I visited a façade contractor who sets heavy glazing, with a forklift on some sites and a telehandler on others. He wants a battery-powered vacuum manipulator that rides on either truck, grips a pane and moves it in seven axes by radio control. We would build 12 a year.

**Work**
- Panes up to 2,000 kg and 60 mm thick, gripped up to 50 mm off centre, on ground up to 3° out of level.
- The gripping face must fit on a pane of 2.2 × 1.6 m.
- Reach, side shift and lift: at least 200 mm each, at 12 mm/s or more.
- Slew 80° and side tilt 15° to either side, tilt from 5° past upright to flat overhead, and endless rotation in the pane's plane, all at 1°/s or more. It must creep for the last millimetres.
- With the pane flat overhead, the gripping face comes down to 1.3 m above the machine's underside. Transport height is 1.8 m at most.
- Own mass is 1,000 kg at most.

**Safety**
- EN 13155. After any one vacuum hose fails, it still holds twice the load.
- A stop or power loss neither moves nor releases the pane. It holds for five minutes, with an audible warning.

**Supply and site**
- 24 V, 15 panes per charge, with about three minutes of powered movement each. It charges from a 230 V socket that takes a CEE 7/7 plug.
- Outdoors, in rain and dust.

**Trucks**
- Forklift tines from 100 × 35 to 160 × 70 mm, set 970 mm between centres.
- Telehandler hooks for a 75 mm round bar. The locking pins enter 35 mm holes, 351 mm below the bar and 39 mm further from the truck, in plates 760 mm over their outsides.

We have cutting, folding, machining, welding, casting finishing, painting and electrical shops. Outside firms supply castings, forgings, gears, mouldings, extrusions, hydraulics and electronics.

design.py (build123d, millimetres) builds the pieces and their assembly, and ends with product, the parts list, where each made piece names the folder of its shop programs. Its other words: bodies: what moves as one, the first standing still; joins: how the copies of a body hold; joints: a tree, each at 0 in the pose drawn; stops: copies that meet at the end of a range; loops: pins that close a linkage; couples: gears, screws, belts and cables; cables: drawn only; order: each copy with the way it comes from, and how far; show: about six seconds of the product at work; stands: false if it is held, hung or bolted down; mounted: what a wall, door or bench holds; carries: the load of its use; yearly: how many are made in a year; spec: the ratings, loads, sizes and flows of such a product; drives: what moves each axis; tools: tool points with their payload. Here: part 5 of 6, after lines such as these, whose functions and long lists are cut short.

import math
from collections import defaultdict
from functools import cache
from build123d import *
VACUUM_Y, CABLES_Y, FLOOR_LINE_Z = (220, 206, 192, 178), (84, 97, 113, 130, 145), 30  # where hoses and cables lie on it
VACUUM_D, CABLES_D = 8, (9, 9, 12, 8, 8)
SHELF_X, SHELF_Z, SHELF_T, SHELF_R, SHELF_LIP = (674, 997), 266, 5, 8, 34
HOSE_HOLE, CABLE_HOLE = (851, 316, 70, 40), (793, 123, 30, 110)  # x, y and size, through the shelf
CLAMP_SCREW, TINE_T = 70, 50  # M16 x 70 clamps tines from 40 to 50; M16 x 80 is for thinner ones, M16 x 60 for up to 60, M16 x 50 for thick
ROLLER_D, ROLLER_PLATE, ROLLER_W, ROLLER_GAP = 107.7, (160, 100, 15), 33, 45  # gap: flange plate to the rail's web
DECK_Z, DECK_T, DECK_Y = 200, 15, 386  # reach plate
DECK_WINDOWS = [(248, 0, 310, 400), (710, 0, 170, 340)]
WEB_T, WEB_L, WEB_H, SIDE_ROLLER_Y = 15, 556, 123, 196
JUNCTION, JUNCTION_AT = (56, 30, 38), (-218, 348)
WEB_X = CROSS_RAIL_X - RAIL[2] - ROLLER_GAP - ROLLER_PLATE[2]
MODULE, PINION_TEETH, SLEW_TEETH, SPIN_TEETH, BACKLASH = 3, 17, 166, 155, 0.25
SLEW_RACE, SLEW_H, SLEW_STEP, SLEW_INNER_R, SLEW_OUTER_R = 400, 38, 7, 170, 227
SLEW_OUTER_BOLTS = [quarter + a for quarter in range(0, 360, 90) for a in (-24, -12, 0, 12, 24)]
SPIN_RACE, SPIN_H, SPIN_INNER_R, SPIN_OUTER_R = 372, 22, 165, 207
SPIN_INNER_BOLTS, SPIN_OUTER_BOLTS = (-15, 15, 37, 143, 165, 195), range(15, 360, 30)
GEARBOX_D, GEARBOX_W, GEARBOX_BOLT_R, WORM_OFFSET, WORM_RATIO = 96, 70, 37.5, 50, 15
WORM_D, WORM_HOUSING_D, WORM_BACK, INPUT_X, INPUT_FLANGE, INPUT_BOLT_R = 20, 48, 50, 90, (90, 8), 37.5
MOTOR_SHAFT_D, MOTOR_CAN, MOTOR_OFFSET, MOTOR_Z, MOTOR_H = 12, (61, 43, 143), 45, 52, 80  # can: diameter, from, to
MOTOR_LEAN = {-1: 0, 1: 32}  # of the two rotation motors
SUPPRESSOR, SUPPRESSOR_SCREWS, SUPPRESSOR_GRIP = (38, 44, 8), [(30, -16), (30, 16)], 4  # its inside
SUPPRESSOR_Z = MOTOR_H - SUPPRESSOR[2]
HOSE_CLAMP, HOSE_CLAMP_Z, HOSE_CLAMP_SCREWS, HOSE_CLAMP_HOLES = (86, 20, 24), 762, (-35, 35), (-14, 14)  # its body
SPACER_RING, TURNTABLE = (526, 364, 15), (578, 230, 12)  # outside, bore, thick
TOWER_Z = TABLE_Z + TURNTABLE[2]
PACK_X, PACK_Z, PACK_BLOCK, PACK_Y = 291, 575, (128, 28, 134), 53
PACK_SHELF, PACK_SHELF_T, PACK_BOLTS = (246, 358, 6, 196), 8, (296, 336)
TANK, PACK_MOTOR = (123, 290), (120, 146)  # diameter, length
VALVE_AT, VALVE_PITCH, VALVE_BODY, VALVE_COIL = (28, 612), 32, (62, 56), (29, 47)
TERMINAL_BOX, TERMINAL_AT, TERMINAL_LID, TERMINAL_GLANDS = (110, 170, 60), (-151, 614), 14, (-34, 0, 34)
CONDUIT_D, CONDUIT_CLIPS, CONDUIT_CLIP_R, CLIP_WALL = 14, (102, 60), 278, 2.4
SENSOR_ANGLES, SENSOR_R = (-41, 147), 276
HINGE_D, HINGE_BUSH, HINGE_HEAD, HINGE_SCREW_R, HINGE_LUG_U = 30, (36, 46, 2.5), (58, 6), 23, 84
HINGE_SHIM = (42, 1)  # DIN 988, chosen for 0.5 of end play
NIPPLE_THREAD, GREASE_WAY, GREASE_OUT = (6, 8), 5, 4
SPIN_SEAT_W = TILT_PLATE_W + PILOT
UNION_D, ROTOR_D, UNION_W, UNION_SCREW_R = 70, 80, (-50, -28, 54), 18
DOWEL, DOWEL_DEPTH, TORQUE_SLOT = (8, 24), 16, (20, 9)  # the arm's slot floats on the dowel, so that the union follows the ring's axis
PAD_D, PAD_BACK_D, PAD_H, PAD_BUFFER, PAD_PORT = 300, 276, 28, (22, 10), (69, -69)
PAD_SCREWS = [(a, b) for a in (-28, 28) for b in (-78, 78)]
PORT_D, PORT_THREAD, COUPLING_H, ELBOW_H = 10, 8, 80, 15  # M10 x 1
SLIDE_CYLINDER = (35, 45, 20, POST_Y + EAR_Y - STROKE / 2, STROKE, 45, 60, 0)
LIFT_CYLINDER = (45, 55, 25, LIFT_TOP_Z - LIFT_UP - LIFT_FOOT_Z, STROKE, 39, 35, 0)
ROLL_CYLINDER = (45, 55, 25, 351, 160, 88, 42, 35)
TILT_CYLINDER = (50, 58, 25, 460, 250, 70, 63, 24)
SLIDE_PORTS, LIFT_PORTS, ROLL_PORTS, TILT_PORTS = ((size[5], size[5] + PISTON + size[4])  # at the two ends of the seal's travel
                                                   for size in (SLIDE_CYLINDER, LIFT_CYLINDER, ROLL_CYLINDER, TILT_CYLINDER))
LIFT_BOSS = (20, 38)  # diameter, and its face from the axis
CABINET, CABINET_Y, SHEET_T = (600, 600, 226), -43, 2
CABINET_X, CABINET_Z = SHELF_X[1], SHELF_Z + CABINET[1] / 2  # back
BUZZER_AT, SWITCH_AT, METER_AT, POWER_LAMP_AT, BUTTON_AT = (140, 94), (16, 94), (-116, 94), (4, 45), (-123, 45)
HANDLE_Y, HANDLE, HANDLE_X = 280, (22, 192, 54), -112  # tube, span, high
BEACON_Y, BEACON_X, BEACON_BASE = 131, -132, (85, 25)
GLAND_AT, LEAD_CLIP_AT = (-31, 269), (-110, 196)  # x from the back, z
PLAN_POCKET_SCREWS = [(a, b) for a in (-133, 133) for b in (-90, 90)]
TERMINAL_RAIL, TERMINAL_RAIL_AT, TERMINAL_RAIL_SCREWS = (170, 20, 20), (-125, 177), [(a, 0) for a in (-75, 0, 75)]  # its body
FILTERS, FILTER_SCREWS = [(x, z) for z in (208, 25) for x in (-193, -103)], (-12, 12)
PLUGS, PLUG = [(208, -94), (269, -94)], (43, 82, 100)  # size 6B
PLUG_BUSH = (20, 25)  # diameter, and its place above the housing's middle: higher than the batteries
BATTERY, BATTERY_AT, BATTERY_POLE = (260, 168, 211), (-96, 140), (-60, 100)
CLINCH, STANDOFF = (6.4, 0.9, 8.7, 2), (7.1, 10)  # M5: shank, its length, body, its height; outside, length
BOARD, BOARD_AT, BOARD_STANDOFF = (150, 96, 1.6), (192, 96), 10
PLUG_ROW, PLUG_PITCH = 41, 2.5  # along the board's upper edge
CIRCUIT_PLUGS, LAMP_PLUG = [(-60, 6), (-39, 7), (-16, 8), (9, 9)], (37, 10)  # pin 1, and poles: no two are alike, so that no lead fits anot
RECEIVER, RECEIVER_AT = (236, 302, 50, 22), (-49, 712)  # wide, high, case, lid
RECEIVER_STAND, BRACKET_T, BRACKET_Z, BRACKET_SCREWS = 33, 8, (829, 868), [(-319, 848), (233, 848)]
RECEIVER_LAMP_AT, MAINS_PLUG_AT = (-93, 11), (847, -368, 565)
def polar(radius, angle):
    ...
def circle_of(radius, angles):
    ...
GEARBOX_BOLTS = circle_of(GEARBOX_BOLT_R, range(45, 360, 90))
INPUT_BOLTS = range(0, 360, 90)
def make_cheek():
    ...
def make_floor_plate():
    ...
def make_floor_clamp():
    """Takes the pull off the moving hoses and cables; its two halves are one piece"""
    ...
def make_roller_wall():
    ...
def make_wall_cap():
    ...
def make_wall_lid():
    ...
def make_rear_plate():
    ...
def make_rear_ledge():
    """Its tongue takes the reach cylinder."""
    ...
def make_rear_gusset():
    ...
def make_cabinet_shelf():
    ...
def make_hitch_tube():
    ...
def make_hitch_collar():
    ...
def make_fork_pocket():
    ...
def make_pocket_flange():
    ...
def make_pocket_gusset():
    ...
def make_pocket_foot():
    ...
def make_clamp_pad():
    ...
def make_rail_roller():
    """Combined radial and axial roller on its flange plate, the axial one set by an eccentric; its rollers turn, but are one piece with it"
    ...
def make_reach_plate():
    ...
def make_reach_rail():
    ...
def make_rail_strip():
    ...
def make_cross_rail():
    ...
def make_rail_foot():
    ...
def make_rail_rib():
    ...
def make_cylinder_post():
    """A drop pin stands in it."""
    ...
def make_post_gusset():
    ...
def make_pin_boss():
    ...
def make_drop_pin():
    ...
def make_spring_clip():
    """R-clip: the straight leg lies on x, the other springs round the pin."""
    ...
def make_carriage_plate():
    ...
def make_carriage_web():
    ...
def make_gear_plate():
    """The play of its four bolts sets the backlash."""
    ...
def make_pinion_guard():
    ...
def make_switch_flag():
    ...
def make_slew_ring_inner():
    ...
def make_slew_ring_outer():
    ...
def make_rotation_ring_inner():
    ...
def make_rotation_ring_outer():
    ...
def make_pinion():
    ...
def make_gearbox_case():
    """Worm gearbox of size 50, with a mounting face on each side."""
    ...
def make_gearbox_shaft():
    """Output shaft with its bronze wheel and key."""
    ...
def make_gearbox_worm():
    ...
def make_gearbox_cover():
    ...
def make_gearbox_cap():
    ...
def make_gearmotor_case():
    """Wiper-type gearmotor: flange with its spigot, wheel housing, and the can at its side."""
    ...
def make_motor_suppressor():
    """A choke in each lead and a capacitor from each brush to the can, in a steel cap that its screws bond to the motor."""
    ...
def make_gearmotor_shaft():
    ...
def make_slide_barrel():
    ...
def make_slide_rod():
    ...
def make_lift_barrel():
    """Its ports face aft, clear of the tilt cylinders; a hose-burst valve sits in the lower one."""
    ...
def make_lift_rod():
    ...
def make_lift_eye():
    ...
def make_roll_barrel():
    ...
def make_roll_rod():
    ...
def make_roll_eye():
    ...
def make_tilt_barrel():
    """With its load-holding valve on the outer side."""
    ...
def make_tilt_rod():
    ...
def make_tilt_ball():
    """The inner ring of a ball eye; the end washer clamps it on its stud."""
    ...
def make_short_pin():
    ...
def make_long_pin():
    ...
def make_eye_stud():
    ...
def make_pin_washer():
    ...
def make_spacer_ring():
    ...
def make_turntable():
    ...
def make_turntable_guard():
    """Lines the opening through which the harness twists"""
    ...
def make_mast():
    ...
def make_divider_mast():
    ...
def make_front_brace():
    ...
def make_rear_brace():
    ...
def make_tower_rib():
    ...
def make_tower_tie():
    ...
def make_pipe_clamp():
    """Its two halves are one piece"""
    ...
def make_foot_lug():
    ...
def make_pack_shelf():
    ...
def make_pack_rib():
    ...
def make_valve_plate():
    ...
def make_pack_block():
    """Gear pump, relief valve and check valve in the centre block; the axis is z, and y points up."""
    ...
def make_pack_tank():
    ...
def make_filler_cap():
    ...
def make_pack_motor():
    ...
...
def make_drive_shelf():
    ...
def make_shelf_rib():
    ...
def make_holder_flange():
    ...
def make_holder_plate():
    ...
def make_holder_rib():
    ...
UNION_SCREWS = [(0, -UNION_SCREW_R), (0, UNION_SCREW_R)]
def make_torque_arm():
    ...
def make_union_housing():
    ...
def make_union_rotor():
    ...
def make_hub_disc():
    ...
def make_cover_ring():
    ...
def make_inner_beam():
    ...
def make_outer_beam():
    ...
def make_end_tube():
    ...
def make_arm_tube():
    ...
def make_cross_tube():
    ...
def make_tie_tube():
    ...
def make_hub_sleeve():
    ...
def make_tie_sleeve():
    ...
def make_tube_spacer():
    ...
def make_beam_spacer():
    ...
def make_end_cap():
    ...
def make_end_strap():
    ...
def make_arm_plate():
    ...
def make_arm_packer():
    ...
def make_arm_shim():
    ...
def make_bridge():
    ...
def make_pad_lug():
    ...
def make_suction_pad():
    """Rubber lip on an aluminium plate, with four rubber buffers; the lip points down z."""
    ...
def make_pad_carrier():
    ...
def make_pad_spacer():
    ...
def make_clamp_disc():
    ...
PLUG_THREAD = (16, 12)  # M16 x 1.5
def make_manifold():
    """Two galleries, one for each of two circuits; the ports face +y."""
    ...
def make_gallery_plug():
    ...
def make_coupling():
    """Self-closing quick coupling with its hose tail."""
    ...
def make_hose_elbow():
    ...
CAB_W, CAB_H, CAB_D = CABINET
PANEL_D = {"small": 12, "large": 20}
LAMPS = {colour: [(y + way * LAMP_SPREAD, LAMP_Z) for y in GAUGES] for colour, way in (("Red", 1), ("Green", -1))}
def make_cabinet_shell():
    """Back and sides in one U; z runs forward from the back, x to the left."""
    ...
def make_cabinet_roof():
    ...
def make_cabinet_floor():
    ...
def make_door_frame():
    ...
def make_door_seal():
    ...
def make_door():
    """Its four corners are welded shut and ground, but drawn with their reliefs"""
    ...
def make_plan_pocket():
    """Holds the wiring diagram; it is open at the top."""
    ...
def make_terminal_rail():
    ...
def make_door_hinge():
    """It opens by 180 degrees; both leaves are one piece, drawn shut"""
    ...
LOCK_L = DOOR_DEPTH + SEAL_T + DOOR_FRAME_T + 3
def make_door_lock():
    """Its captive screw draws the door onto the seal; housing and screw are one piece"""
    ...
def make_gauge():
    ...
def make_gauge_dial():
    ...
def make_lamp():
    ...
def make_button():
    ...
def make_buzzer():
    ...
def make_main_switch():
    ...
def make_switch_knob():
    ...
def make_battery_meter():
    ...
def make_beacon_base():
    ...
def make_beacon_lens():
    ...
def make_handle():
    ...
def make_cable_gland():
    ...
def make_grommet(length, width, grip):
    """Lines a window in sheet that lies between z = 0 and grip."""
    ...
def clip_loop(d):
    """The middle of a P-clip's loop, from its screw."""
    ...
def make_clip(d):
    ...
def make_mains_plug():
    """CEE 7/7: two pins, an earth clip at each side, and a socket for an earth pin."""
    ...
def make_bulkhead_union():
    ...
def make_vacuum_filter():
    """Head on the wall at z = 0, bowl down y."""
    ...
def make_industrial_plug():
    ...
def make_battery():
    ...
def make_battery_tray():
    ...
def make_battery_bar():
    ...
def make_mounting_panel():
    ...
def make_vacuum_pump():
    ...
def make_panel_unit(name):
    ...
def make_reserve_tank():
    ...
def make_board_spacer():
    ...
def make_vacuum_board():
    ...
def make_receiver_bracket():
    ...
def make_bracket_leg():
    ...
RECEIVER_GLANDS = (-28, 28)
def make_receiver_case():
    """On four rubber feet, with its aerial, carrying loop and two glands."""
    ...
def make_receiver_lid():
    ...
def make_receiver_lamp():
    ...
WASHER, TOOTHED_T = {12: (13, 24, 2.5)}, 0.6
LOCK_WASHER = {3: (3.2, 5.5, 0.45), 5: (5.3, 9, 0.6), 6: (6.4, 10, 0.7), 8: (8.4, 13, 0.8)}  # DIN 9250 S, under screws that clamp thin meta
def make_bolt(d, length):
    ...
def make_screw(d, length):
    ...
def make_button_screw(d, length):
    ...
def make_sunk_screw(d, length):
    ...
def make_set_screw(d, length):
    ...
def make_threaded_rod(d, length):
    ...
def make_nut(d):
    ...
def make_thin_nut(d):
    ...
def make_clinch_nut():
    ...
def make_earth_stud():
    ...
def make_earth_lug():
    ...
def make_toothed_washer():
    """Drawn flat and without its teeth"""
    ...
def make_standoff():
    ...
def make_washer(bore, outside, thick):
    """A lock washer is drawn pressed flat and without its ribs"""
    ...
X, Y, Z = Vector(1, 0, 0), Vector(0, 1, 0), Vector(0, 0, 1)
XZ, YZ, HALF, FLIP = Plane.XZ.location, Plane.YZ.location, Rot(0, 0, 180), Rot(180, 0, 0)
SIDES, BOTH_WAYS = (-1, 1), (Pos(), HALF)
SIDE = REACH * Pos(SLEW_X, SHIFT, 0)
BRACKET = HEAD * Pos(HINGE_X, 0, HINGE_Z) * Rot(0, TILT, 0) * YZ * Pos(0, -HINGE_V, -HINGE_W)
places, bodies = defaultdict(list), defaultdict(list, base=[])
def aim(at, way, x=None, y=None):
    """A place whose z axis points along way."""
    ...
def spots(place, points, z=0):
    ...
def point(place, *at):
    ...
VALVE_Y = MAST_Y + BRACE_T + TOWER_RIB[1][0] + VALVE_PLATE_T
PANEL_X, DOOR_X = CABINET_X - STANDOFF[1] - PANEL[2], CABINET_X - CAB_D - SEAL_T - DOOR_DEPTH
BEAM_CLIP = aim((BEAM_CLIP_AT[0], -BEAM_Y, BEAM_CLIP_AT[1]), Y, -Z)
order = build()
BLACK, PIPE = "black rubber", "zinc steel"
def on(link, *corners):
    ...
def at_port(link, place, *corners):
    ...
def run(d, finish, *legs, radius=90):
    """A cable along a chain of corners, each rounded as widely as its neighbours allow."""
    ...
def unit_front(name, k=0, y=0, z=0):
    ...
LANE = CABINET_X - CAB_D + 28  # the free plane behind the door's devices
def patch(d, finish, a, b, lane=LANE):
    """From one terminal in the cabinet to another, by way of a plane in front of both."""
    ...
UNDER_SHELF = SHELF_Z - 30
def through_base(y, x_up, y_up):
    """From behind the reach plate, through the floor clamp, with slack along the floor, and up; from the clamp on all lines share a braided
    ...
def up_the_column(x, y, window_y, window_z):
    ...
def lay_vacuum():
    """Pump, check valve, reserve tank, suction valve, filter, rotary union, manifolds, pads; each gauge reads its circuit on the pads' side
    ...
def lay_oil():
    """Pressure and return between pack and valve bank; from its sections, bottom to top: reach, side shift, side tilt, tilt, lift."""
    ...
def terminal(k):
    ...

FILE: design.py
def wire_cabinet():
    """Each lead is a cable of two cores or more, but for the battery leads and the earth wires."""
    top, red, green = SHELF_Z + SHEET_T + BATTERY[2] + 6, "#b3261c plastic", "#7fae2a plastic"
    poles = [Vector(CABINET_X + BATTERY_AT[0] + BATTERY_POLE[0], CABINET_Y + side * BATTERY_AT[1] + way * BATTERY_POLE[1], top) for side in SIDES for way in SIDES]
    board = lambda a, b: (places["Vacuum board"][0] * Pos(a, b, BOARD[2])).position
    device = lambda at, stem_length, z=0: Vector(DOOR_X + stem_length, CABINET_Y + at[0], CABINET_Z + at[1] + z)
    run(9, BLACK, on("base", poles[1], poles[1] + Z * 30, poles[2] + Z * 30, poles[2]))
    for pole, finish, end in ((poles[3], red, unit_front("Fuse box", 0, 20, -18)), (poles[0], BLACK, unit_front("Fuse box", 0, -20, -18))):
        run(9, finish, on("base", pole, pole + Z * 30, (LANE - 10, pole.Y, top + 30), (LANE - 10, end.Y, end.Z), end))
    for finish, z in ((red, 18), (BLACK, 2)):
        patch(9, finish, unit_front("Fuse box", 0, -4, z), unit_front("Contactor", 0, 10, z), 880)
    patch(9, red, unit_front("Contactor", 0, -16, 18), unit_front("Fuse box", 0, -20, 18), 845)
    patch(7, BLACK, unit_front("Charger", 0, -40, 0), unit_front("Fuse box", 0, 0, -18), 860)
    patch(7, BLACK, unit_front("Fuse box", 0, 20, 18), device(SWITCH_AT, 30, 5), LANE + 6)
    patch(7, BLACK, device(SWITCH_AT, 30, -5), terminal(0), LANE + 6)
    patch(7, BLACK, terminal(1), board(-68, -10), 850)
    patch(3, BLACK, board(66, -2), device(SWITCH_AT, 30))
    patch(3, BLACK, terminal(2), unit_front("Contactor", 0, 0, -6), 845)
    for k, (at, stem_length) in enumerate(((METER_AT, 30), (POWER_LAMP_AT, 18), (BUTTON_AT, 18))):
        patch(3, BLACK, terminal(5 + k), device(at, stem_length))
    for k in range(2):
        patch(8, BLACK, unit_front("Fuse box", 0, 8 + 14 * k, 2), unit_front("Motor controller", k, 0, 18), 836)
        patch(4, BLACK, terminal(3 + k), unit_front("Motor controller", k, 0, -18), 852)
        patch(5, BLACK, board(-48 + 31 * k, -41), unit_front("Vacuum pump", k, -65, 0), 804)
        start, beacon = board(66, 18 - 10 * k), Vector(CABINET_X + BEACON_X, CABINET_Y + SIDES[k] * BEACON_Y, SHELF_Z + CAB_H - 14)
        run(4, BLACK, on("base", start, (940, start.Y, start.Z), (940, start.Y, 850), (900, beacon.Y, 833), (beacon.X, beacon.Y, 833), beacon))
        y, z, end = CABINET_Y + PLUGS[k][0], CABINET_Z + PLUGS[k][1] + PLUG_BUSH[1], terminal(3 + k) - Z * 8
        run(10, BLACK, on("base", (CABINET_X - 2 * SHEET_T, y, z), (890, y, z), (890, end.Y, end.Z), end), radius=32)
    for k, (x, ways) in enumerate(CIRCUIT_PLUGS):
        patch(5, BLACK, board(x + PLUG_PITCH * (ways - 1) / 2, PLUG_ROW), unit_front("Circuit valve", k, 14, -18), 804)
        patch(3, BLACK, terminal(10 + k), unit_front("Circuit valve", k, 0, -18), 826)
    for k, (at, stem_length) in enumerate([(at, 18) for at in (*LAMPS["Red"], *LAMPS["Green"])] + [(BUZZER_AT, 30)]):
        patch(3, BLACK, board(LAMP_PLUG[0] + 3 * k, PLUG_ROW) if k < 8 else board(66, 28), device(at, stem_length))

    gland, plug = Vector(CABINET_X + GLAND_AT[0], CABINET_Y - CAB_W / 2, CABINET_Z + GLAND_AT[1]), Vector(MAINS_PLUG_AT)
    clip = Vector(CABINET_X + LEAD_CLIP_AT[0], CABINET_Y - CAB_W / 2 - 6, CABINET_Z + LEAD_CLIP_AT[1])
    mains, rail = unit_front("Charger", 0, 30, 0), Vector(CABINET_X + TERMINAL_RAIL_AT[0], gland.Y + SHEET_T + TERMINAL_RAIL[2], CABINET_Z + TERMINAL_RAIL_AT[1])
    run(6.5, "#f0641e plastic", [("mains plug", Pos(plug + Z * 66))], on("base", plug + Z * 88, clip - Z * 39, clip + Z * 34, gland + Vector(-56, -52, 0),
        gland - Y * 52, gland + Y * 34, (920, gland.Y + 44, gland.Z), rail + Vector(35, 24, 0), rail + X * 35))
    run(6, BLACK, on("base", rail - X * 56, rail + Vector(-56, 22, 0), (LANE, rail.Y + 22, 528), (LANE, mains.Y, mains.Z - 34), (850, mains.Y, mains.Z), mains))
    wall_lug, door_lug = ((lug * Pos(18, 0, 2.5)).position for lug in places["Earth lug"])
    run(3, green, on("base", rail - X * 70, rail + Vector(-70, 14, 0), rail + Vector(-70, 14, -25), wall_lug + Z * 24, wall_lug))
    run(3, green, on("base", rail - X * 28, rail + Vector(-28, 45, 0), (LANE - 14, rail.Y + 45, 700), (LANE - 14, door_lug.Y, 700), door_lug + Z * 36, door_lug))
    x, y, z = CABINET_X + BRACKET_T + RECEIVER_STAND + RECEIVER[2] / 2, *RECEIVER_AT
    for k, (a, (plug_y, plug_z)) in enumerate(zip(RECEIVER_GLANDS[::-1], PLUGS)):
        end = Vector(CABINET_X + 78, CABINET_Y + plug_y, CABINET_Z + plug_z - PLUG[1] / 2 - 28)
        run(20, BLACK, on("base", (x, y + a, z - RECEIVER[1] / 2 - 24), (x, y + a, 263 - 34 * k), (end.X, end.Y, 263 - 34 * k), end))

def wire_axes():
    def trunk(source, k):
        x, y = CABLE_HOLE[0] - 4, CABLES_Y[k]
        return on("base", source, (x, source.Y, source.Z), (x, y, 470), (x, y, UNDER_SHELF)) + through_base(y, -40, 14 * k - 32)

    gland = Vector(PACK_X, PACK_Y + PACK_BLOCK[1] / 2 + 132, PACK_Z + PACK_MOTOR[0] / 2 + 16)
    for k, (way, finish) in enumerate(zip(SIDES, (BLACK, "#b3261c plastic"))):
        end, x = gland + Vector(5 * way, 0, -4), 207 - 5 * way
        run(CABLES_D[k], finish, trunk(unit_front("Contactor", 0, 12 * way, -18), k),
            on("tower", (0, 5 * way - 26, 476), (218, 72 + 6 * way, 476), (218, 90 + 6 * way, 600), (x + 8, end.Y + 90 + 5 * way, 655), end + Y * (90 + 5 * way), end), radius=35)
    box = Vector(TERMINAL_AT[0], VALVE_Y + 34, TERMINAL_AT[1] - TERMINAL_BOX[1] / 2 - 24)
    entry = box + X * TERMINAL_GLANDS[0]
    run(CABLES_D[2], BLACK, trunk(terminal(15), 2), on("tower", (-45, 0, 476), (-252, 67, 476), (-290, box.Y, 464), entry - Z * 41, entry), radius=40)
    run(10, BLACK, on("tower", (TERMINAL_AT[0] + TERMINAL_BOX[0] / 2, VALVE_Y + 31, VALVE_AT[1] + VALVE_PITCH),
                      (VALVE_AT[0] - VALVE_BODY[0] / 2 - VALVE_COIL[1], VALVE_Y + 31, VALVE_AT[1] + VALVE_PITCH)))

    # The lead of the pump's start relay leaves the terminal box in a conduit along the rim of the turntable.
    out, high = clip_loop(CONDUIT_D)
    z, mouth = TOWER_Z + high, Vector(214, 180, 510)
    rim = [(Rot(0, 0, angle) * Pos(CONDUIT_CLIP_R + out, along, z)).position for angle in CONDUIT_CLIPS for along in (34, -34)]
    between = (*polar(CONDUIT_CLIP_R + out + 4, sum(CONDUIT_CLIPS) / 2), z)
    run(CONDUIT_D, BLACK, on("tower", box, (box.X, box.Y, z), *rim[:2], between, *rim[2:], (mouth.X, mouth.Y, z), mouth))
    run(6, "#77797a plastic", on("tower", mouth, mouth + Z * 70, (mouth.X, gland.Y + 44, gland.Z + 7), gland + Vector(0, 44, 7), gland + Z * 7), radius=30)
    ends = [(*polar(SENSOR_R + 27, angle), TOWER_Z + 11) for angle in SENSOR_ANGLES]
    for k, (end, corners) in enumerate(zip(ends, ([(-241, 225, 487), (-241, 45, 493), (-112, -84, 470), (224, -84, 482)], [(-224, 232, 487)]))):
        run(4, BLACK, on("tower", box + X * (30 + 8 * k), box + Vector(30 + 8 * k, 0, -20), *corners, (*end[:2], end[2] + 25), end))

    junction = Vector(WEB_T - WEB_X + JUNCTION[2], *JUNCTION_AT)
    lead = lambda turn, *corners: at_port("side", turn, *corners)
    run(CABLES_D[3], BLACK, trunk(unit_front("Motor controller", 0, 0, 0), 3)[:-1], lead(Pos(), (-40, 10, 270), (-85, -112, 345), junction + X * 40, junction), radius=35)
    run(6, BLACK, lead(Pos(), junction + Y * 16, junction + Vector(25, 16, 0), (-105, -67, 260)),
        lead(HALF, (-105, -67, 260), junction + Vector(25, 16, 0), junction + Y * 16))
    socket = lambda y, out: (19, y, MOTOR_H + out)
    for motor, turn in zip(places["Gearmotor case"], BOTH_WAYS[::-1]):
        run(6, BLACK, lead(turn, junction + Vector(0, 8, -9), junction + Vector(32, 8, -9), (-95, -67, 295)),
            at_port("side", SIDE.inverse() * motor, socket(0, 30), socket(0, 0)))
    left, right = (BRACKET.inverse() * motor for motor in places["Gearmotor case"][2:])
    out, high = clip_loop(CABLES_D[4])
    run(CABLES_D[4], BLACK, trunk(unit_front("Motor controller", 1, 0, 0), 4), up_the_column(-6, 0, -52, 883),
        at_port("head", BEAM_CLIP, (out + 110, -54, high + 6), (out, -54, high), (out, 48, high), (out + 240, 48, high + 14)),
        on("bracket", (-134, -241, 213)), at_port("bracket", left, (84, 9, 118), socket(9, 38), socket(9, 0)), radius=35)
    run(6, BLACK, at_port("bracket", left, socket(-9, 0), socket(-9, 30), socket(-84, 21)), on("bracket", (0, -390, 123)),
        at_port("bracket", right, socket(-84, 21), socket(-9, 30), socket(-9, 0)))
    for link, motor in zip(("side", "side", "bracket", "bracket"), places["Gearmotor case"]):  # from each suppressor to its motor's brushes
        run(4, BLACK, [(link, motor * Pos(SUPPRESSOR[0] - 2, y, MOTOR_H - 3)) for y in (SUPPRESSOR[1] / 2, MOTOR_CAN[1] - 7)])


lay_vacuum()
lay_oil()
wire_cabinet()
wire_axes()


if __name__ == "__main__":
    assembly = Compound(children=[
        *[place * make_floor_plate() for place in places["Floor plate"]],  # Floor plate
        *[place * make_cheek() for place in places["Cheek"]],  # Cheek
        *[place * make_roller_wall() for place in places["Roller wall"]],  # Roller wall
        *[place * make_wall_cap() for place in places["Wall cap"]],  # Wall cap
        *[place * make_wall_lid() for place in places["Wall lid"]],  # Wall lid
        *[place * make_rear_plate() for place in places["Rear plate"]],  # Rear plate
        *[place * make_rear_ledge() for place in places["Rear ledge"]],  # Rear ledge
        *[place * make_pin_boss() for place in places["Pin boss"]],  # Pin boss
        *[place * make_rear_gusset() for place in places["Rear gusset"]],  # Rear gusset
        *[place * make_cabinet_shelf() for place in places["Cabinet shelf"]],  # Cabinet shelf
        *[place * make_hitch_tube() for place in places["Hitch tube"]],  # Hitch tube
        *[place * make_hitch_collar() for place in places["Hitch collar"]],  # Hitch collar
        *[place * make_rail_roller() for place in places["Rail roller"]],  # Rail roller
        *[place * make_floor_clamp() for place in places["Floor clamp"]],  # Floor clamp
        *[place * make_pocket_flange() for place in places["Pocket flange"]],  # Pocket flange
        *[place * make_fork_pocket() for place in places["Fork pocket"]],  # Fork pocket
        *[place * make_pocket_foot() for place in places["Pocket foot"]],  # Pocket foot
        *[place * make_pocket_gusset() for place in places["Pocket gusset"]],  # Pocket gusset
        *[place * make_clamp_pad() for place in places["Clamp pad"]],  # Clamp pad
        *[place * make_thin_nut(16) for place in places["Thin nut M16"]],  # Thin nut M16
        *[place * make_slide_barrel() for place in places["Slide barrel"]],  # Slide barrel
        *[place * make_slide_rod() for place in places["Slide rod"]],  # Slide rod
        *[place * make_drop_pin() for place in places["Drop pin"]],  # Drop pin
        *[place * make_spring_clip() for place in places["Spring clip"]],  # Spring clip
        *[place * make_grommet(*HOSE_HOLE[2:], SHELF_T) for place in places["Hose grommet"]],  # Hose grommet
        *[place * make_cabinet_shell() for place in places["Cabinet shell"]],  # Cabinet shell
        *[place * make_standoff() for place in places["Standoff"]],  # Standoff
        *[place * make_clinch_nut() for place in places["Clinch nut"]],  # Clinch nut
        *[place * make_cabinet_roof() for place in places["Cabinet roof"]],  # Cabinet roof
        *[place * make_cabinet_floor() for place in places["Cabinet floor"]],  # Cabinet floor
        *[place * make_battery_tray() for place in places["Battery tray"]],  # Battery tray
        *[place * make_door_frame() for place in places["Door frame"]],  # Door frame
        *[place * make_door_seal() for place in places["Door seal"]],  # Door seal
        *[place * make_handle() for place in places["Handle"]],  # Handle
        *[place * make_beacon_base() for place in places["Beacon base"]],  # Beacon base
        *[place * make_beacon_lens() for place in places["Beacon lens"]],  # Beacon lens
        *[place * make_thin_nut(20) for place in places["Panel nut M20"]],  # Panel nut M20
        *[place * make_bulkhead_union() for place in places["Bulkhead union"]],  # Bulkhead union
        *[place * make_thin_nut(12) for place in places["Panel nut M12"]],  # Panel nut M12
        *[place * make_vacuum_filter() for place in places["Vacuum filter"]],  # Vacuum filter
        *[place * make_terminal_rail() for place in places["Terminal rail"]],  # Terminal rail
        *[place * make_earth_stud() for place in places["Earth stud"]],  # Earth stud
        *[place * make_earth_lug() for place in places["Earth lug"]],  # Earth lug
        *[place * make_toothed_washer() for place in places["Toothed washer"]],  # Toothed washer
        *[place * make_cable_gland() for place in places["Cable gland"]],  # Cable gland
        *[place * make_thin_nut(12) for place in places["Gland nut"]],  # Gland nut
        *[place * make_clip(7) for place in places["Lead clip"]],  # Lead clip
        *[place * make_industrial_plug() for place in places["Industrial plug"]],  # Industrial plug
        *[place * make_mounting_panel() for place in places["Mounting panel"]],  # Mounting panel
        *[place * make_board_spacer() for place in places["Board spacer"]],  # Board spacer
        *[place * make_vacuum_board() for place in places["Vacuum board"]],  # Vacuum board
        *[place * make_vacuum_pump() for place in places["Vacuum pump"]],  # Vacuum pump
        *[place * make_panel_unit("Charger") for place in places["Charger"]],  # Charger
        *[place * make_panel_unit("Control terminals") for place in places["Control terminals"]],  # Control terminals
        *[place * make_panel_unit("Circuit valve") for place in places["Circuit valve"]],  # Circuit valve
        *[place * make_panel_unit("Contactor") for place in places["Contactor"]],  # Contactor
        *[place * make_panel_unit("Fuse box") for place in places["Fuse box"]],  # Fuse box
        *[place * make_panel_unit("Motor controller") for place in places["Motor controller"]],  # Motor controller
        *[place * make_reserve_tank() for place in places["Reserve tank"]],  # Reserve tank
        *[place * make_thin_nut(8) for place in places["Thin nut M8"]],  # Thin nut M8
        *[place * make_grommet(*CABLE_HOLE[2:], SHELF_T + SHEET_T) for place in places["Cable grommet"]],  # Cable grommet
        *[place * make_battery() for place in places["Battery"]],  # Battery
        *[place * make_battery_bar() for place in places["Battery bar"]],  # Battery bar
        *[place * make_door() for place in places["Door"]],  # Door
        *[place * make_plan_pocket() for place in places["Plan pocket"]],  # Plan pocket
        *[place * make_gauge() for place in places["Gauge"]],  # Gauge
        *[place * make_gauge_dial() for place in places["Gauge dial"]],  # Gauge dial
        *[place * make_lamp() for place in places["Red lamp"]],  # Red lamp
        *[place * make_lamp() for place in places["Green lamp"]],  # Green lamp
        *[place * make_button() for place in places["Button"]],  # Button
        *[place * make_buzzer() for place in places["Buzzer"]],  # Buzzer
        *[place * make_main_switch() for place in places["Main switch"]],  # Main switch
        *[place * make_switch_knob() for place in places["Switch knob"]],  # Switch knob
        *[place * make_battery_meter() for place in places["Battery meter"]],  # Battery meter
        *[place * make_door_lock() for place in places["Door lock"]],  # Door lock
        *[place * make_door_hinge() for place in places["Door hinge"]],  # Door hinge
        *[place * make_receiver_bracket() for place in places["Receiver bracket"]],  # Receiver bracket
        *[place * make_bracket_leg() for place in places["Bracket leg"]],  # Bracket leg
        *[place * make_receiver_case() for place in places["Receiver case"]],  # Receiver case
        *[place * make_receiver_lid() for place in places["Receiver lid"]],  # Receiver lid
        *[place * make_receiver_lamp() for place in places["Receiver lamp"]],  # Receiver lamp
        *[place * make_mains_plug() for place in places["Mains plug"]],  # Mains plug
        *[place * make_reach_plate() for place in places["Reach plate"]],  # Reach plate
        *[place * make_cylinder_post() for place in places["Cylinder post"]],  # Cylinder post
        *[place * make_post_gusset() for place in places["Post gusset"]],  # Post gusset
        *[place * make_grommet(*DECK_WINDOWS[0][2:], DECK_T) for place in places["Window guard"]],  # Window guard
        *[place * make_rail_strip() for place in places["Rail strip"]],  # Rail strip
        *[place * make_reach_rail() for place in places["Reach rail"]],  # Reach rail
        *[place * make_cross_rail() for place in places["Cross rail"]],  # Cross rail
        *[place * make_rail_foot() for place in places["Rail foot"]],  # Rail foot
        *[place * make_rail_rib() for place in places["Rail rib"]],  # Rail rib
        *[place * make_carriage_plate() for place in places["Carriage plate"]],  # Carriage plate
        *[place * make_carriage_web() for place in places["Carriage web"]],  # Carriage web
        *[place * make_switch_flag() for place in places["Switch flag"]],  # Switch flag
        *[place * make_junction_box() for place in places["Junction box"]],  # Junction box
        *[place * make_gear_plate() for place in places["Gear plate"]],  # Gear plate
        *[place * make_gearbox_case() for place in places["Gearbox case"]],  # Gearbox case
        *[place * make_gearbox_shaft() for place in places["Gearbox shaft"]],  # Gearbox shaft
        *[place * make_gearbox_worm() for place in places["Gearbox worm"]],  # Gearbox worm
        *[place * make_gearbox_cap() for place in places["Gearbox cap"]],  # Gearbox cap
        *[place * make_gearbox_cover() for place in places["Gearbox cover"]],  # Gearbox cover
        *[place * make_pinion() for place in places["Pinion"]],  # Pinion
        *[place * make_gearmotor_case() for place in places["Gearmotor case"]],  # Gearmotor case
        *[place * make_gearmotor_shaft() for place in places["Gearmotor shaft"]],  # Gearmotor shaft
        *[place * make_motor_suppressor() for place in places["Motor suppressor"]],  # Motor suppressor
        *[place * make_pinion_guard() for place in places["Pinion guard"]],  # Pinion guard
        *[place * make_slew_ring_inner() for place in places["Slew ring inner"]],  # Slew ring inner
        *[place * make_slew_ring_outer() for place in places["Slew ring outer"]],  # Slew ring outer
        *[place * make_turntable() for place in places["Turntable"]],  # Turntable
        *[place * make_spacer_ring() for place in places["Spacer ring"]],  # Spacer ring
        *[place * make_mast() for place in places["Mast"]],  # Mast
        *[place * make_divider_mast() for place in places["Divider mast"]],  # Divider mast
        *[place * make_front_brace() for place in places["Front brace"]],  # Front brace
        *[place * make_rear_brace() for place in places["Rear brace"]],  # Rear brace
        *[place * make_tower_rib() for place in places["Tower rib"]],  # Tower rib
        *[place * make_tower_tie() for place in places["Tower tie"]],  # Tower tie
        *[place * make_foot_lug() for place in places["Foot lug"]],  # Foot lug
        *[place * make_pack_rib() for place in places["Pack rib"]],  # Pack rib
        *[place * make_pack_shelf() for place in places["Pack shelf"]],  # Pack shelf
        *[place * make_valve_plate() for place in places["Valve plate"]],  # Valve plate
        *[place * make_turntable_guard() for place in places["Turntable guard"]],  # Turntable guard
        *[place * make_pipe_clamp() for place in places["Pipe clamp"]],  # Pipe clamp
        *[place * make_clip(CONDUIT_D) for place in places["Conduit clip"]],  # Conduit clip
        *[place * make_pack_block() for place in places["Pack block"]],  # Pack block
        *[place * make_pack_tank() for place in places["Pack tank"]],  # Pack tank
        *[place * make_filler_cap() for place in places["Filler cap"]],  # Filler cap
        *[place * make_pack_motor() for place in places["Pack motor"]],  # Pack motor
        *[place * make_fan_cover() for place in places["Fan cover"]],  # Fan cover
        *[place * make_union_block() for place in places["Union block"]],  # Union block
        *[place * make_valve_bank() for place in places["Valve bank"]],  # Valve bank
        *[place * make_terminal_box() for place in places["Terminal box"]],  # Terminal box
        *[place * make_flow_divider() for place in places["Flow divider"]],  # Flow divider
        *[place * make_slew_sensor() for place in places["Slew sensor"]],  # Slew sensor
        *[place * make_box_wall() for place in places["Box wall"]],  # Box wall
        *[place * make_left_beam_side() for place in places["Left beam side"]],  # Left beam side
        *[place * make_beam_side() for place in places["Beam side"]],  # Beam side
        *[place * make_box_front() for place in places["Box front"]],  # Box front
        *[place * make_box_side() for place in places["Box side"]],  # Box side
        *[place * make_box_web() for place in places["Box web"]],  # Box web
        *[place * make_box_rear() for place in places["Box rear"]],  # Box rear
        *[place * make_box_top() for place in places["Box top"]],  # Box top
        *[place * make_bulkhead() for place in places["Bulkhead"]],  # Bulkhead
        *[place * make_beam_wall() for place in places["Beam wall"]],  # Beam wall
        *[place * make_beam_top() for place in places["Beam top"]],  # Beam top
        *[place * make_pivot_boss() for place in places["Pivot boss"]],  # Pivot boss
        *[place * make_outrigger() for place in places["Outrigger"]],  # Outrigger
        *[place * make_outrigger_gusset() for place in places["Outrigger gusset"]],  # Outrigger gusset
        *[place * make_outrigger_rib() for place in places["Outrigger rib"]],  # Outrigger rib
        *[place * make_roll_lug() for place in places["Roll lug"]],  # Roll lug
        *[place * make_eye_stud() for place in places["Eye stud"]],  # Eye stud
        *[place * make_hose_bar() for place in places["Hose bar"]],  # Hose bar
        *[place * make_clip(CABLES_D[4]) for place in places["Cable clip"]],  # Cable clip
        *[place * make_tee_block() for place in places["Tee block"]],  # Tee block
        *[place * make_column_left() for place in places["Column left"]],  # Column left
        *[place * make_front_a_frame() for place in places["Front A-frame"]],  # Front A-frame
        *[place * make_rear_a_frame() for place in places["Rear A-frame"]],  # Rear A-frame
        *[place * make_doubler() for place in places["Doubler"]],  # Doubler
        *[place * make_column_right() for place in places["Column right"]],  # Column right
        *[place * make_lift_lug() for place in places["Lift lug"]],  # Lift lug
        *[place * make_roll_foot_lug() for place in places["Roll foot lug"]],  # Roll foot lug
        *[place * make_guide_bar() for place in places["Guide bar"]],  # Guide bar
        *[place * make_pivot_bush() for place in places["Pivot bush"]],  # Pivot bush
        *[place * make_hose_clamp() for place in places["Hose clamp"]],  # Hose clamp
        *[place * make_roll_barrel() for place in places["Roll barrel"]],  # Roll barrel
        *[place * make_roll_rod() for place in places["Roll rod"]],  # Roll rod
        *[place * make_roll_eye() for place in places["Roll eye"]],  # Roll eye
        *[place * make_long_pin() for place in places["Long pin"]],  # Long pin
        *[place * make_pin_washer() for place in places["Pin washer"]],  # Pin washer
        *[place * make_liner_shim() for place in places["Liner shim"]],  # Liner shim
        *[place * make_guide_liner() for place in places["Guide liner"]],  # Guide liner
        *[place * make_front_pivot_pin() for place in places["Front pivot pin"]],  # Front pivot pin
        *[place * make_pivot_pin() for place in places["Pivot pin"]],  # Pivot pin
        *[place * make_grease_nipple() for place in places["Grease nipple"]],  # Grease nipple
        *[place * make_short_pin() for place in places["Short pin"]],  # Short pin
        *[place * make_lift_barrel() for place in places["Lift barrel"]],  # Lift barrel
        *[place * make_lift_rod() for place in places["Lift rod"]],  # Lift rod
        *[place * make_lift_eye() for place in places["Lift eye"]],  # Lift eye
        *[place * make_hose_elbow() for place in places["Pipe elbow"]],  # Pipe elbow
        *[place * make_tilt_plate() for place in places["Tilt plate"]],  # Tilt plate
        *[place * make_hinge_lug() for place in places["Hinge lug"]],  # Hinge lug
        *[place * make_cross_bar() for place in places["Cross bar"]],  # Cross bar
        *[place * make_drive_shelf() for place in places["Drive shelf"]],  # Drive shelf
        *[place * make_shelf_rib() for place in places["Shelf rib"]],  # Shelf rib
        *[place * make_hinge_bush() for place in places["Hinge bush"]],  # Hinge bush
        *[place * make_dowel() for place in places["Dowel"]],  # Dowel
        *[place * make_torque_arm() for place in places["Torque arm"]],  # Torque arm
        *[place * make_rotation_ring_inner() for place in places["Rotation ring inner"]],  # Rotation ring inner
        *[place * make_rotation_ring_outer() for place in places["Rotation ring outer"]],  # Rotation ring outer
        *[place * make_cover_ring() for place in places["Cover ring"]],  # Cover ring
        *[place * make_hub_disc() for place in places["Hub disc"]],  # Hub disc
        *[place * make_union_housing() for place in places["Union housing"]],  # Union housing
        *[place * make_union_rotor() for place in places["Union rotor"]],  # Union rotor
        *[place * make_holder_plate() for place in places["Holder plate"]],  # Holder plate
        *[place * make_holder_flange() for place in places["Holder flange"]],  # Holder flange
        *[place * make_holder_rib() for place in places["Holder rib"]],  # Holder rib
        *[place * make_shim_ring() for place in places["Shim ring"]],  # Shim ring
        *[place * make_hinge_pin() for place in places["Hinge pin"]],  # Hinge pin
        *[place * make_tilt_barrel() for place in places["Tilt barrel"]],  # Tilt barrel
        *[place * make_tilt_rod() for place in places["Tilt rod"]],  # Tilt rod
        *[place * make_tilt_ball() for place in places["Tilt ball"]],  # Tilt ball
        *[place * make_inner_beam() for place in places["Inner beam"]],  # Inner beam
        *[place * make_cross_tube() for place in places["Cross tube"]],  # Cross tube
        *[place * make_tie_tube() for place in places["Tie tube"]],  # Tie tube
        *[place * make_bridge() for place in places["Bridge"]],  # Bridge
        *[place * make_beam_spacer() for place in places["Beam spacer"]],  # Beam spacer
        *[place * make_outer_beam() for place in places["Outer beam"]],  # Outer beam
        *[place * make_pad_lug() for place in places["Pad lug"]],  # Pad lug
        *[place * make_hub_sleeve() for place in places["Hub sleeve"]],  # Hub sleeve
        *[place * make_tie_sleeve() for place in places["Tie sleeve"]],  # Tie sleeve
        *[place * make_end_tube() for place in places["End tube"]],  # End tube
        *[place * make_tube_spacer() for place in places["Tube spacer"]],  # Tube spacer
        *[place * make_end_cap() for place in places["End cap"]],  # End cap
        *[place * make_end_strap() for place in places["End strap"]],  # End strap
        *[place * make_manifold() for place in places["Manifold"]],  # Manifold
        *[place * make_gallery_plug() for place in places["Gallery plug"]],  # Gallery plug
        *[place * make_coupling() for place in places["Blue coupling"]],  # Blue coupling
        *[place * make_coupling() for place in places["Black coupling"]],  # Black coupling
        *[place * make_hose_elbow() for place in places["Hose elbow"]],  # Hose elbow
        *[place * make_coupling() for place in places["Red coupling"]],  # Red coupling
        *[place * make_coupling() for place in places["Yellow coupling"]],  # Yellow coupling
        *[place * make_suction_pad() for place in places["Suction pad"]],  # Suction pad
        *[place * make_pad_carrier() for place in places["Pad carrier"]],  # Pad carrier
        *[place * make_pad_spacer() for place in places["Pad spacer"]],  # Pad spacer
        *[place * make_arm_plate() for place in places["Arm plate"]],  # Arm plate
        *[place * make_arm_tube() for place in places["Arm tube"]],  # Arm tube
        *[place * make_arm_packer() for place in places["Arm packer"]],  # Arm packer
        *[place * make_arm_shim() for place in places["Arm shim"]],  # Arm shim
        *[place * make_clamp_disc() for place in places["Clamp disc"]],  # Clamp disc
        *[place * make_bolt(8, 16) for place in places["Bolt M8x16"]],  # Bolt M8x16
        *[place * make_bolt(10, 20) for place in places["Bolt M10x20"]],  # Bolt M10x20
        *[place * make_bolt(10, 25) for place in places["Bolt M10x25"]],  # Bolt M10x25
        *[place * make_bolt(10, 70) for place in places["Bolt M10x70"]],  # Bolt M10x70
        *[place * make_bolt(12, 25) for place in places["Bolt M12x25"]],  # Bolt M12x25
        *[place * make_bolt(12, 30) for place in places["Bolt M12x30"]],  # Bolt M12x30
        *[place * make_bolt(12, 40) for place in places["Bolt M12x40"]],  # Bolt M12x40
        *[place * make_bolt(12, 50) for place in places["Bolt M12x50"]],  # Bolt M12x50
        *[place * make_bolt(12, 90) for place in places["Bolt M12x90"]],  # Bolt M12x90
        *[place * make_bolt(16, CLAMP_SCREW) for place in places["Bolt M16x70"]],  # Bolt M16x70
        *[place * make_button_screw(3, 8) for place in places["Button screw M3x8"]],  # Button screw M3x8
        *[place * make_button_screw(5, 8) for place in places["Button screw M5x8"]],  # Button screw M5x8
        *[place * make_button_screw(5, 30) for place in places["Button screw M5x30"]],  # Button screw M5x30
        *[place * make_button_screw(10, 25) for place in places["Button screw M10x25"]],  # Button screw M10x25
        *[place * make_nut(12) for place in places["Nut M12"]],  # Nut M12
        *[place * make_nut(3) for place in places["Nut M3"]],  # Nut M3
        *[place * make_nut(5) for place in places["Nut M5"]],  # Nut M5
        *[place * make_nut(8) for place in places["Nut M8"]],  # Nut M8
        *[place * make_threaded_rod(8, 240) for place in places["Rod M8x240"]],  # Rod M8x240
        *[place * make_screw(3, 8) for place in places["Screw M3x8"]],  # Screw M3x8
        *[place * make_screw(4, 35) for place in places["Screw M4x35"]],  # Screw M4x35
        *[place * make_screw(5, 8) for place in places["Screw M5x8"]],  # Screw M5x8
        *[place * make_screw(5, 10) for place in places["Screw M5x10"]],  # Screw M5x10
        *[place * make_screw(5, 12) for place in places["Screw M5x12"]],  # Screw M5x12
        *[place * make_screw(5, 16) for place in places["Screw M5x16"]],  # Screw M5x16
        *[place * make_screw(5, 20) for place in places["Screw M5x20"]],  # Screw M5x20
        *[place * make_screw(6, 16) for place in places["Screw M6x16"]],  # Screw M6x16
        *[place * make_screw(6, 20) for place in places["Screw M6x20"]],  # Screw M6x20
        *[place * make_screw(6, 25) for place in places["Screw M6x25"]],  # Screw M6x25
        *[place * make_screw(6, 30) for place in places["Screw M6x30"]],  # Screw M6x30
        *[place * make_screw(6, 40) for place in places["Screw M6x40"]],  # Screw M6x40
        *[place * make_screw(6, 45) for place in places["Screw M6x45"]],  # Screw M6x45
        *[place * make_screw(6, 55) for place in places["Screw M6x55"]],  # Screw M6x55
        *[place * make_screw(8, 20) for place in places["Screw M8x20"]],  # Screw M8x20
        *[place * make_screw(8, 25) for place in places["Screw M8x25"]],  # Screw M8x25
        *[place * make_screw(8, 65) for place in places["Screw M8x65"]],  # Screw M8x65
        *[place * make_screw(12, 40) for place in places["Screw M12x40"]],  # Screw M12x40
        *[place * make_screw(12, 60) for place in places["Screw M12x60"]],  # Screw M12x60
        *[place * make_set_screw(6, 8) for place in places["Set screw M6x8"]],  # Set screw M6x8
        *[place * make_set_screw(6, 10) for place in places["Set screw M6x10"]],  # Set screw M6x10
        *[place * make_sunk_screw(5, 16) for place in places["Sunk screw M5x16"]],  # Sunk screw M5x16
        *[place * make_sunk_screw(8, 40) for place in places["Sunk screw M8x40"]],  # Sunk screw M8x40
        *[place * make_washer(*WASHER[12]) for place in places["Washer M12"]],  # Washer M12
        *[place * make_washer(*LOCK_WASHER[3]) for place in places["Lock washer M3"]],  # Lock washer M3
        *[place * make_washer(*LOCK_WASHER[5]) for place in places["Lock washer M5"]],  # Lock washer M5
        *[place * make_washer(*LOCK_WASHER[6]) for place in places["Lock washer M6"]],  # Lock washer M6
        *[place * make_washer(*LOCK_WASHER[8]) for place in places["Lock washer M8"]],  # Lock washer M8
    ])


# ================================================================ product

YELLOW, LIGHT_GREY, ZINC = "#f2b100 paint", "#d5d6d2 paint", "zinc steel"
S355 = "structural steel S355"


def made(material, finish, *names):
    return {name: {"folder": name.lower().replace(" ", "_").replace("-", "_"), "material": material, "finish": finish} for name in names}


def bought(name, finish, material, grams, threads=None, **more):
    return {"bought": name, "finish": finish, "material": material, "grams": grams} | ({"threads": threads} if threads else {}) | more


def threads(d, where, length, male=False, pitch=None):
    """Each runs from its place down z."""
    pitch = pitch or {3: 0.5, 5: 0.8, 6: 1, 8: 1.25, 10: 1.5, 12: 1.75}[d]
    return [{"male": male, "d": d, "pitch": pitch, "from": point(at), "to": point(at, 0, 0, -length)} for at in where]


def neck(size, length):
    return threads(PANEL_D[size], [Pos()], length, True, 1 if size == "small" else 1.5)


def cylinder(kind, size, finish, barrel_grams, rod_grams, extra="", ports=None):
    name = f"double-acting hydraulic cylinder {size[0]}/{size[2]} x {size[4]}, 20 MPa{extra}"
    parts = {f"{kind} barrel": bought(name, finish, "steel", barrel_grams, ports), f"{kind} rod": bought(name, "chrome", "steel", rod_grams)}
    ends = {f"{kind} eye": bought(name, finish, "steel", 450), f"{kind} ball": bought(name, "chrome", "steel", 70)}
    return parts | {piece: entry for piece, entry in ends.items() if piece in places}


RATED_BAR, RELIEF_BAR = 160, 200
ROLL_ARM = 190
TILT_ARM, TILT_LEAST_ARM = 180, 57  # with the pane upright, and overhead, where the load asks 1,550 N m and 20 more for each mm that it is off centre


def ram(joint, kind, k, size, flow, count=1, pulls=True, arm=None, least_arm=None):
    """A drive of count cylinders, rated on the annular side if it pulls its load, and where its arm is shortest. flow: l/min, as its throttles are set."""
    full = count * math.pi / 4 * size[0] ** 2
    area, speed = full - pulls * count * math.pi / 4 * size[2] ** 2, flow * 1e6 / 60 / full
    rated, peak = (round(area * bar / 10 * (least_arm or arm or 1000) / 1000, -2) for bar in (RATED_BAR, RELIEF_BAR))
    return {"joint": joint, "by": [f"{kind} barrel-{k}", f"{kind} rod-{k}"], "rated": rated, "peak": peak,
            "speed": round(math.degrees(speed / arm) if arm else speed, 1), "brake": True}


def ring_gear(joint, k, teeth, motor_rpm=65):
    """Two gearmotors of 10 N m, 15 at their current limit, through worm (0.72) and spur gear (0.95)."""
    ratio = WORM_RATIO * teeth / PINION_TEETH
    rated, peak = (round(2 * torque * ratio * 0.72 * 0.95, -1) for torque in (10, 15))
    return {"joint": joint, "by": [f"Gearmotor case-{k}", f"Gearmotor shaft-{k}"], "rated": rated, "peak": peak, "speed": round(6 * motor_rpm / ratio, 1), "brake": True}


SLEW_RING = f"four-point ball slewing bearing, external teeth m{MODULE} z{SLEW_TEETH}, sealed"
SPIN_RING = f"four-point ball slewing bearing, external teeth m{MODULE} z{SPIN_TEETH}, sealed"
GEARBOX = f"worm gearbox size {WORM_OFFSET}, {WORM_RATIO}:1, with output shaft"
GEARMOTOR = "DC gear motor 24 V 140 W, 10 Nm, 65 rpm, self-locking"
POWER_PACK = "hydraulic power pack 24 V 1200 W, 20 MPa, 3 l/min, with relief valve and start relay"
UNION = "rotary union, four vacuum passages, with four hose tails in and eight out"
RADIO = "radio receiver 24 V, 24 outputs and two stop relays"
GAUGE_UNIT = "vacuum gauge 63 mm, -100 to 0 kPa, front flange"
BEACON, KEY_SWITCH = "LED flashing beacon 24 V 3 W", "two-pole rotary switch 24 V 20 A"
PORT = threads(PORT_D, [Pos()], PORT_THREAD, True, 1)
INPUT_HOLES = circle_of(INPUT_BOLT_R, [a + lean for a in INPUT_BOLTS for lean in MOTOR_LEAN.values()])

product = {
    "name": "Seven-axis vacuum glass manipulator for a forklift, 2,000 kg",
    "yearly": 12,

    "pieces": {
        **made(S355, YELLOW, "Cheek", "Floor plate", "Roller wall", "Wall cap", "Wall lid", "Rear plate", "Rear ledge", "Rear gusset", "Cabinet shelf", "Hitch tube",
               "Hitch collar",
               "Fork pocket", "Pocket flange", "Pocket gusset", "Pocket foot", "Clamp pad", "Pin boss", "Reach plate", "Reach rail", "Rail strip", "Cross rail", "Rail foot", "Rail rib",
               "Cylinder post", "Post gusset", "Carriage plate", "Carriage web", "Gear plate", "Spacer ring", "Turntable", "Mast", "Divider mast", "Front brace", "Rear brace", "Tower rib",
               "Tower tie", "Foot lug", "Pack shelf", "Pack rib", "Valve plate", "Column left", "Column right", "Front A-frame", "Rear A-frame", "Doubler", "Lift lug", "Roll foot lug", "Guide bar",
               "Beam side", "Left beam side", "Beam top", "Bulkhead", "Beam wall", "Box wall", "Box front", "Box rear", "Box side", "Box web", "Box top", "Pivot boss", "Outrigger", "Outrigger gusset", "Outrigger rib", "Roll lug",
               "Tilt plate", "Hinge lug", "Cross bar", "Drive shelf", "Shelf rib", "Holder flange", "Holder plate", "Holder rib", "Torque arm", "Hub disc", "Cover ring",
               "Inner beam", "Outer beam", "End tube", "Arm tube", "Cross tube", "Tie tube", "Hub sleeve", "Tie sleeve", "Tube spacer", "Beam spacer", "End cap", "End strap", "Arm plate", "Bridge", "Pad lug",
               "Receiver bracket", "Bracket leg"),
        **made(S355, ZINC, "Switch flag", "Clamp disc", "Pad spacer", "Battery bar", "Pin washer", "Hose bar"),
        **made("steel DC01", YELLOW, "Arm packer"),
        **made("aluminium 6061-T6", "aluminium", "Mounting panel"),
        **made(S355, "black paint", "Pad carrier"),
        **made("steel DC01", LIGHT_GREY, "Cabinet shell", "Cabinet roof", "Cabinet floor", "Door frame", "Door", "Battery tray"),
        **made("stainless steel 304", "stainless steel", "Pinion guard", "Liner shim", "Arm shim"),
        **made("alloy steel 42CrMo4", ZINC, "Drop pin", "Short pin", "Long pin", "Eye stud", "Pivot pin", "Front pivot pin", "Hinge pin"),
        **made("alloy steel 42CrMo4", "blackened steel", "Pinion"),
        **made("phosphor bronze", "bronze", "Pivot bush", "Hinge bush", "Guide liner"),
        **made("aluminium 6061-T6", "black anodised", "Manifold"),
        **made("FR4", "green plastic", "Vacuum board"),
        **made("foam", "black rubber", "Door seal"),
        "Rail roller": bought(f"combined roller {ROLLER_D} mm on flange plate, 31 kN", "blackened steel", "steel", 4400),
        "Grease nipple": bought("flush grease nipple DIN 3405 M6", "blackened steel", "steel", 2, threads(NIPPLE_THREAD[0], [Pos()], 6, True)),
        "Slew ring inner": bought(SLEW_RING, "blackened steel", "steel", 15500),
        "Slew ring outer": bought(SLEW_RING, "blackened steel", "steel", 16500,
                                threads(12, spots(Pos(), circle_of(SLEW_OUTER_R, SLEW_OUTER_BOLTS), SLEW_STEP + SLEW_H), SLEW_H)),
        "Rotation ring inner": bought(SPIN_RING, "blackened steel", "steel", 10300,
                                threads(12, spots(Pos(), circle_of(SPIN_INNER_R, SPIN_INNER_BOLTS), SPIN_SEAT_W), 32)),
        "Rotation ring outer": bought(SPIN_RING, "blackened steel", "steel", 9300),
        "Gearbox case": bought(GEARBOX, "aluminium", "aluminium", 1700, threads(6,
                                spots(Pos(), GEARBOX_BOLTS, GEARBOX_W / 2) + spots(FLIP, GEARBOX_BOLTS, GEARBOX_W / 2), 16)),
        "Gearbox shaft": bought(GEARBOX, "steel", "steel", 1150),
        "Gearbox worm": bought(GEARBOX, "steel", "steel", 330),
        "Gearbox cover": bought(GEARBOX, "dark grey plastic", "PA6", 25),
        "Gearbox cap": bought(GEARBOX, "black rubber", "rubber", 5),
        "Gearmotor case": bought(GEARMOTOR, ZINC, "steel", 2700, threads(5, spots(FLIP, INPUT_HOLES), 10) + threads(3, spots(Pos(), SUPPRESSOR_SCREWS, SUPPRESSOR_Z), 6)),
        "Gearmotor shaft": bought(GEARMOTOR, "steel", "steel", 250),
        "Motor suppressor": bought("interference suppressor 24 V 10 A, two chokes and two capacitors of 10 nF", ZINC, "steel", 40),
        **cylinder("Slide", SLIDE_CYLINDER, "black paint", 2800, 1300),
        **cylinder("Lift", LIFT_CYLINDER, YELLOW, 3100, 1400, ", with hose-burst valve",
                   threads(PORT_D, [aim((0, -LIFT_BOSS[1], z), -Y) for z in LIFT_PORTS], PORT_THREAD + 2, pitch=1)),
        **cylinder("Roll", ROLL_CYLINDER, YELLOW, 3750, 1100, ", with twin load-holding valve"),
        **cylinder("Tilt", TILT_CYLINDER, ZINC, 4400, 1950, ", with twin load-holding valve and PTFE-lined ball eyes"),
        "Spring clip": bought("spring clip DIN 11024, 4 mm", ZINC, "spring steel", 12, flexible=True),
        "Pack block": bought(POWER_PACK, "aluminium", "aluminium", 2000, threads(10, [aim((PACK_X - x, -PACK_BLOCK[2] / 2, 0), -Y) for x in PACK_BOLTS], 16)),
        "Pack tank": bought(POWER_PACK, "black paint", "steel", 4600),
        "Filler cap": bought(POWER_PACK, "#d2301e plastic", "PP", 10),
        "Pack motor": bought(POWER_PACK, "#8d9092 paint", "aluminium", 7000),
        "Fan cover": bought(POWER_PACK, "black paint", "steel", 300),
        "Valve bank": bought("solenoid valve bank: proportional flow inlet with ramp, five 4/3 sections with throttles and check valves, 24 V 20 W coils", "black paint", "steel", 6500),
        "Flow divider": bought("hydraulic flow divider 50:50, 20 MPa", "aluminium", "aluminium", 1100),
        "Tee block": bought("hydraulic tee block, two galleries of three 6 mm unions, 20 MPa", ZINC, "steel", 330),
        "Union block": bought("bulkhead block for 6 mm pipe, eight unions and one tee, 20 MPa", "aluminium", "aluminium", 520),
        "Pipe elbow": bought("stud elbow ISO 8434-1, 6L, M10 x 1", ZINC, "steel", 45, PORT),
        "Pipe clamp": bought("pipe clamp 6 mm", YELLOW, "aluminium", 55),
        "Hose clamp": bought("twin hose clamp 6 mm with threaded plate", "black plastic", "PP", 70, threads(6, spots(FLIP, [(y, 0) for y in HOSE_CLAMP_SCREWS]), HOSE_CLAMP[2])),
        "Floor clamp": bought("strain-relief clamp for nine lines", "black plastic", "PA6", 170),
        "Conduit clip": bought(f"P-clip {CONDUIT_D} mm", ZINC, "steel", 9),
        "Cable clip": bought(f"cable clip {CABLES_D[4]} mm", "black plastic", "PA6", 2),
        **{piece: bought(f"edge guard for {thick} mm plate, cut to length", "black rubber", "rubber", grams)
           for piece, thick, grams in (("Window guard", DECK_T, 70), ("Turntable guard", TURNTABLE[2], 32))},
        "Shim ring": bought(f"shim ring DIN 988, {HINGE_D} x {HINGE_SHIM[0]} x {HINGE_SHIM[1]}", "steel", "steel", 5),
        "Dowel": {"bought": f"ISO2338 {DOWEL[0]}x{DOWEL[1]}"},
        "Terminal box": bought("terminal box IP65 with three glands", "#77797a paint", "aluminium", 700),
        "Junction box": bought("junction box IP65", "black plastic", "PA6", 70),
        "Slew sensor": bought("inductive limit switch 24 V", "#f06a14 plastic", "PA6", 60),
        "Union housing": bought(UNION, "aluminium", "aluminium", 750, threads(6, spots(Pos(), UNION_SCREWS, UNION_W[2]), 15)),
        "Union rotor": bought(UNION, "steel", "steel", 1000, threads(6, spots(FLIP, UNION_SCREWS, -UNION_W[0]), 14)),
        "Suction pad": bought(f"suction pad {PAD_D} mm for glass, 150 kg, on rubber buffers", "#1c1d20 plastic", "aluminium", 2600,
                              threads(10, spots(Pos(), PAD_SCREWS, PAD_BUFFER[1]), 18) + threads(PORT_D, [Pos(*PAD_PORT)], 10, pitch=1)),
        "Hose elbow": bought("hose elbow M10 x 1, 6 mm", "chrome", "brass", 30, PORT),
        **{f"{colour} coupling": bought(f"self-closing quick coupling M10 x 1, {colour.lower()}", f"{shade} paint", "brass", 70, PORT)
           for colour, shade in (("Red", "#b3261c"), ("Yellow", "#c9a227"), ("Blue", "#2a6fb5"), ("Black", "#35373a"))},
        "Gallery plug": bought("screw plug DIN 908 M16 x 1.5 with seal", "blackened steel", "steel", 24,
                               threads(PLUG_THREAD[0], [Pos()], PLUG_THREAD[1], True, 1.5)),
        "Plan pocket": bought("document pocket with threaded inserts", "light grey plastic", "ABS", 160, threads(3, spots(FLIP, PLAN_POCKET_SCREWS), 9)),
        "Terminal rail": bought("terminal strip, 12 ways, 250 V 16 A", "light grey plastic", "PA6", 90, threads(5, spots(FLIP, TERMINAL_RAIL_SCREWS), 9)),
        "Door hinge": bought("cabinet hinge 36 x 24", "black paint", "zinc", 25),
        "Door lock": bought("screw-action cabinet lock", "#9b9d9e plastic", "zinc", 40, threads(6, [Pos(0, 0, 8 - LOCK_L)], 8, True)),
        "Gauge": bought(GAUGE_UNIT, "stainless steel", "stainless steel", 180),
        "Gauge dial": bought(GAUGE_UNIT, "#8b8b96 plastic", "aluminium", 10),
        "Red lamp": bought("red LED indicator 12 mm, 24 V 20 mA", "#c01818 plastic", "PC", 8, neck("small", 18)),
        "Green lamp": bought("green LED indicator 12 mm, 24 V 20 mA", "#14583c plastic", "PC", 8, neck("small", 18)),
        "Button": bought("push button 12 mm, 24 V 2 A", "black plastic", "PA6", 8, neck("small", 18)),
        "Buzzer": bought("panel buzzer 6 to 28 V, 30 mA", "black plastic", "ABS", 40, neck("large", 30)),
        "Main switch": bought(KEY_SWITCH, "black plastic", "PA6", 60, neck("large", 30)),
        "Switch knob": bought(KEY_SWITCH, "#12915a plastic", "PC", 8),
        "Battery meter": bought("battery meter 24 V", "black plastic", "ABS", 70, neck("large", 30)),
        "Beacon base": bought(BEACON, "black plastic", "PC", 90, neck("large", 14)),
        "Beacon lens": bought(BEACON, "#e4e2d8 plastic", "PC", 50),
        "Panel nut M12": {"bought": "ISO4035 M12x1"},
        "Panel nut M20": {"bought": "ISO4035 M20x1.5"},
        "Gland nut": {"bought": "ISO4035 M12x1.5"},
        "Handle": bought(f"bow handle {HANDLE[1]} mm", "black paint", "aluminium", 200, threads(8, spots(FLIP, [(side * HANDLE[1] / 2, 0) for side in SIDES]), 18)),
        "Cable gland": {"bought": "GLAND M12"},
        "Cable grommet": bought(f"oblong grommet {CABLE_HOLE[2]} x {CABLE_HOLE[3]}", "black rubber", "rubber", 12),
        "Hose grommet": bought(f"oblong grommet {HOSE_HOLE[2]} x {HOSE_HOLE[3]}", "black rubber", "rubber", 9),
        "Clinch nut": {"bought": "CLINCH M5"},
        "Standoff": {"bought": f"STANDOFF M5x{STANDOFF[1]}"},
        "Lead clip": bought("cable clip 7 mm", "black plastic", "PA6", 2),
        "Mains plug": bought("mains plug CEE 7/7, 230 V 16 A, two poles and earth, moulded on its lead", "black plastic", "PVC", 60),
        "Bulkhead union": bought("bulkhead hose union M12 x 1", "chrome", "brass", 45, neck("small", 14)),
        "Vacuum filter": bought("vacuum filter with water bowl", "#c9ccce plastic", "PC", 220, threads(5, spots(FLIP, [(a, 0) for a in FILTER_SCREWS]), 11)),
        "Industrial plug": bought("keyed industrial plug and surface-mounted socket, size 6B, 24 poles 10 A", "#85888a paint", "aluminium", 380),
        "Battery": bought("sealed lead battery 12 V 75 Ah", "dark grey plastic", "ABS", 22500),
        "Vacuum pump": bought("two-stage diaphragm vacuum pump 24 V 70 W, 20 l/min, to 2 kPa absolute", "black paint", "aluminium", 1900),
        "Charger": bought("battery charger 230 V to 24 V 8 A, class II, fused", "#2f62a8 paint", "aluminium", 900),
        "Circuit valve": bought("bistable solenoid valve for suction and release, 24 V 5 W, with position contact, check valve and two vacuum switches", "black plastic", "aluminium", 350),
        "Contactor": bought("main contactor 24 V 125 A", "black plastic", "PA6", 420),
        "Fuse box": bought("fuse box 24 V: 100 A main fuse, two blade fuses of 15 A and two of 20 A, and a negative bar", "black plastic", "PA6", 150),
        "Control terminals": bought("terminal block, 44 ways in two tiers, 24 V 20 A, with 2 A fuse terminals", "light grey plastic", "PA6", 180),
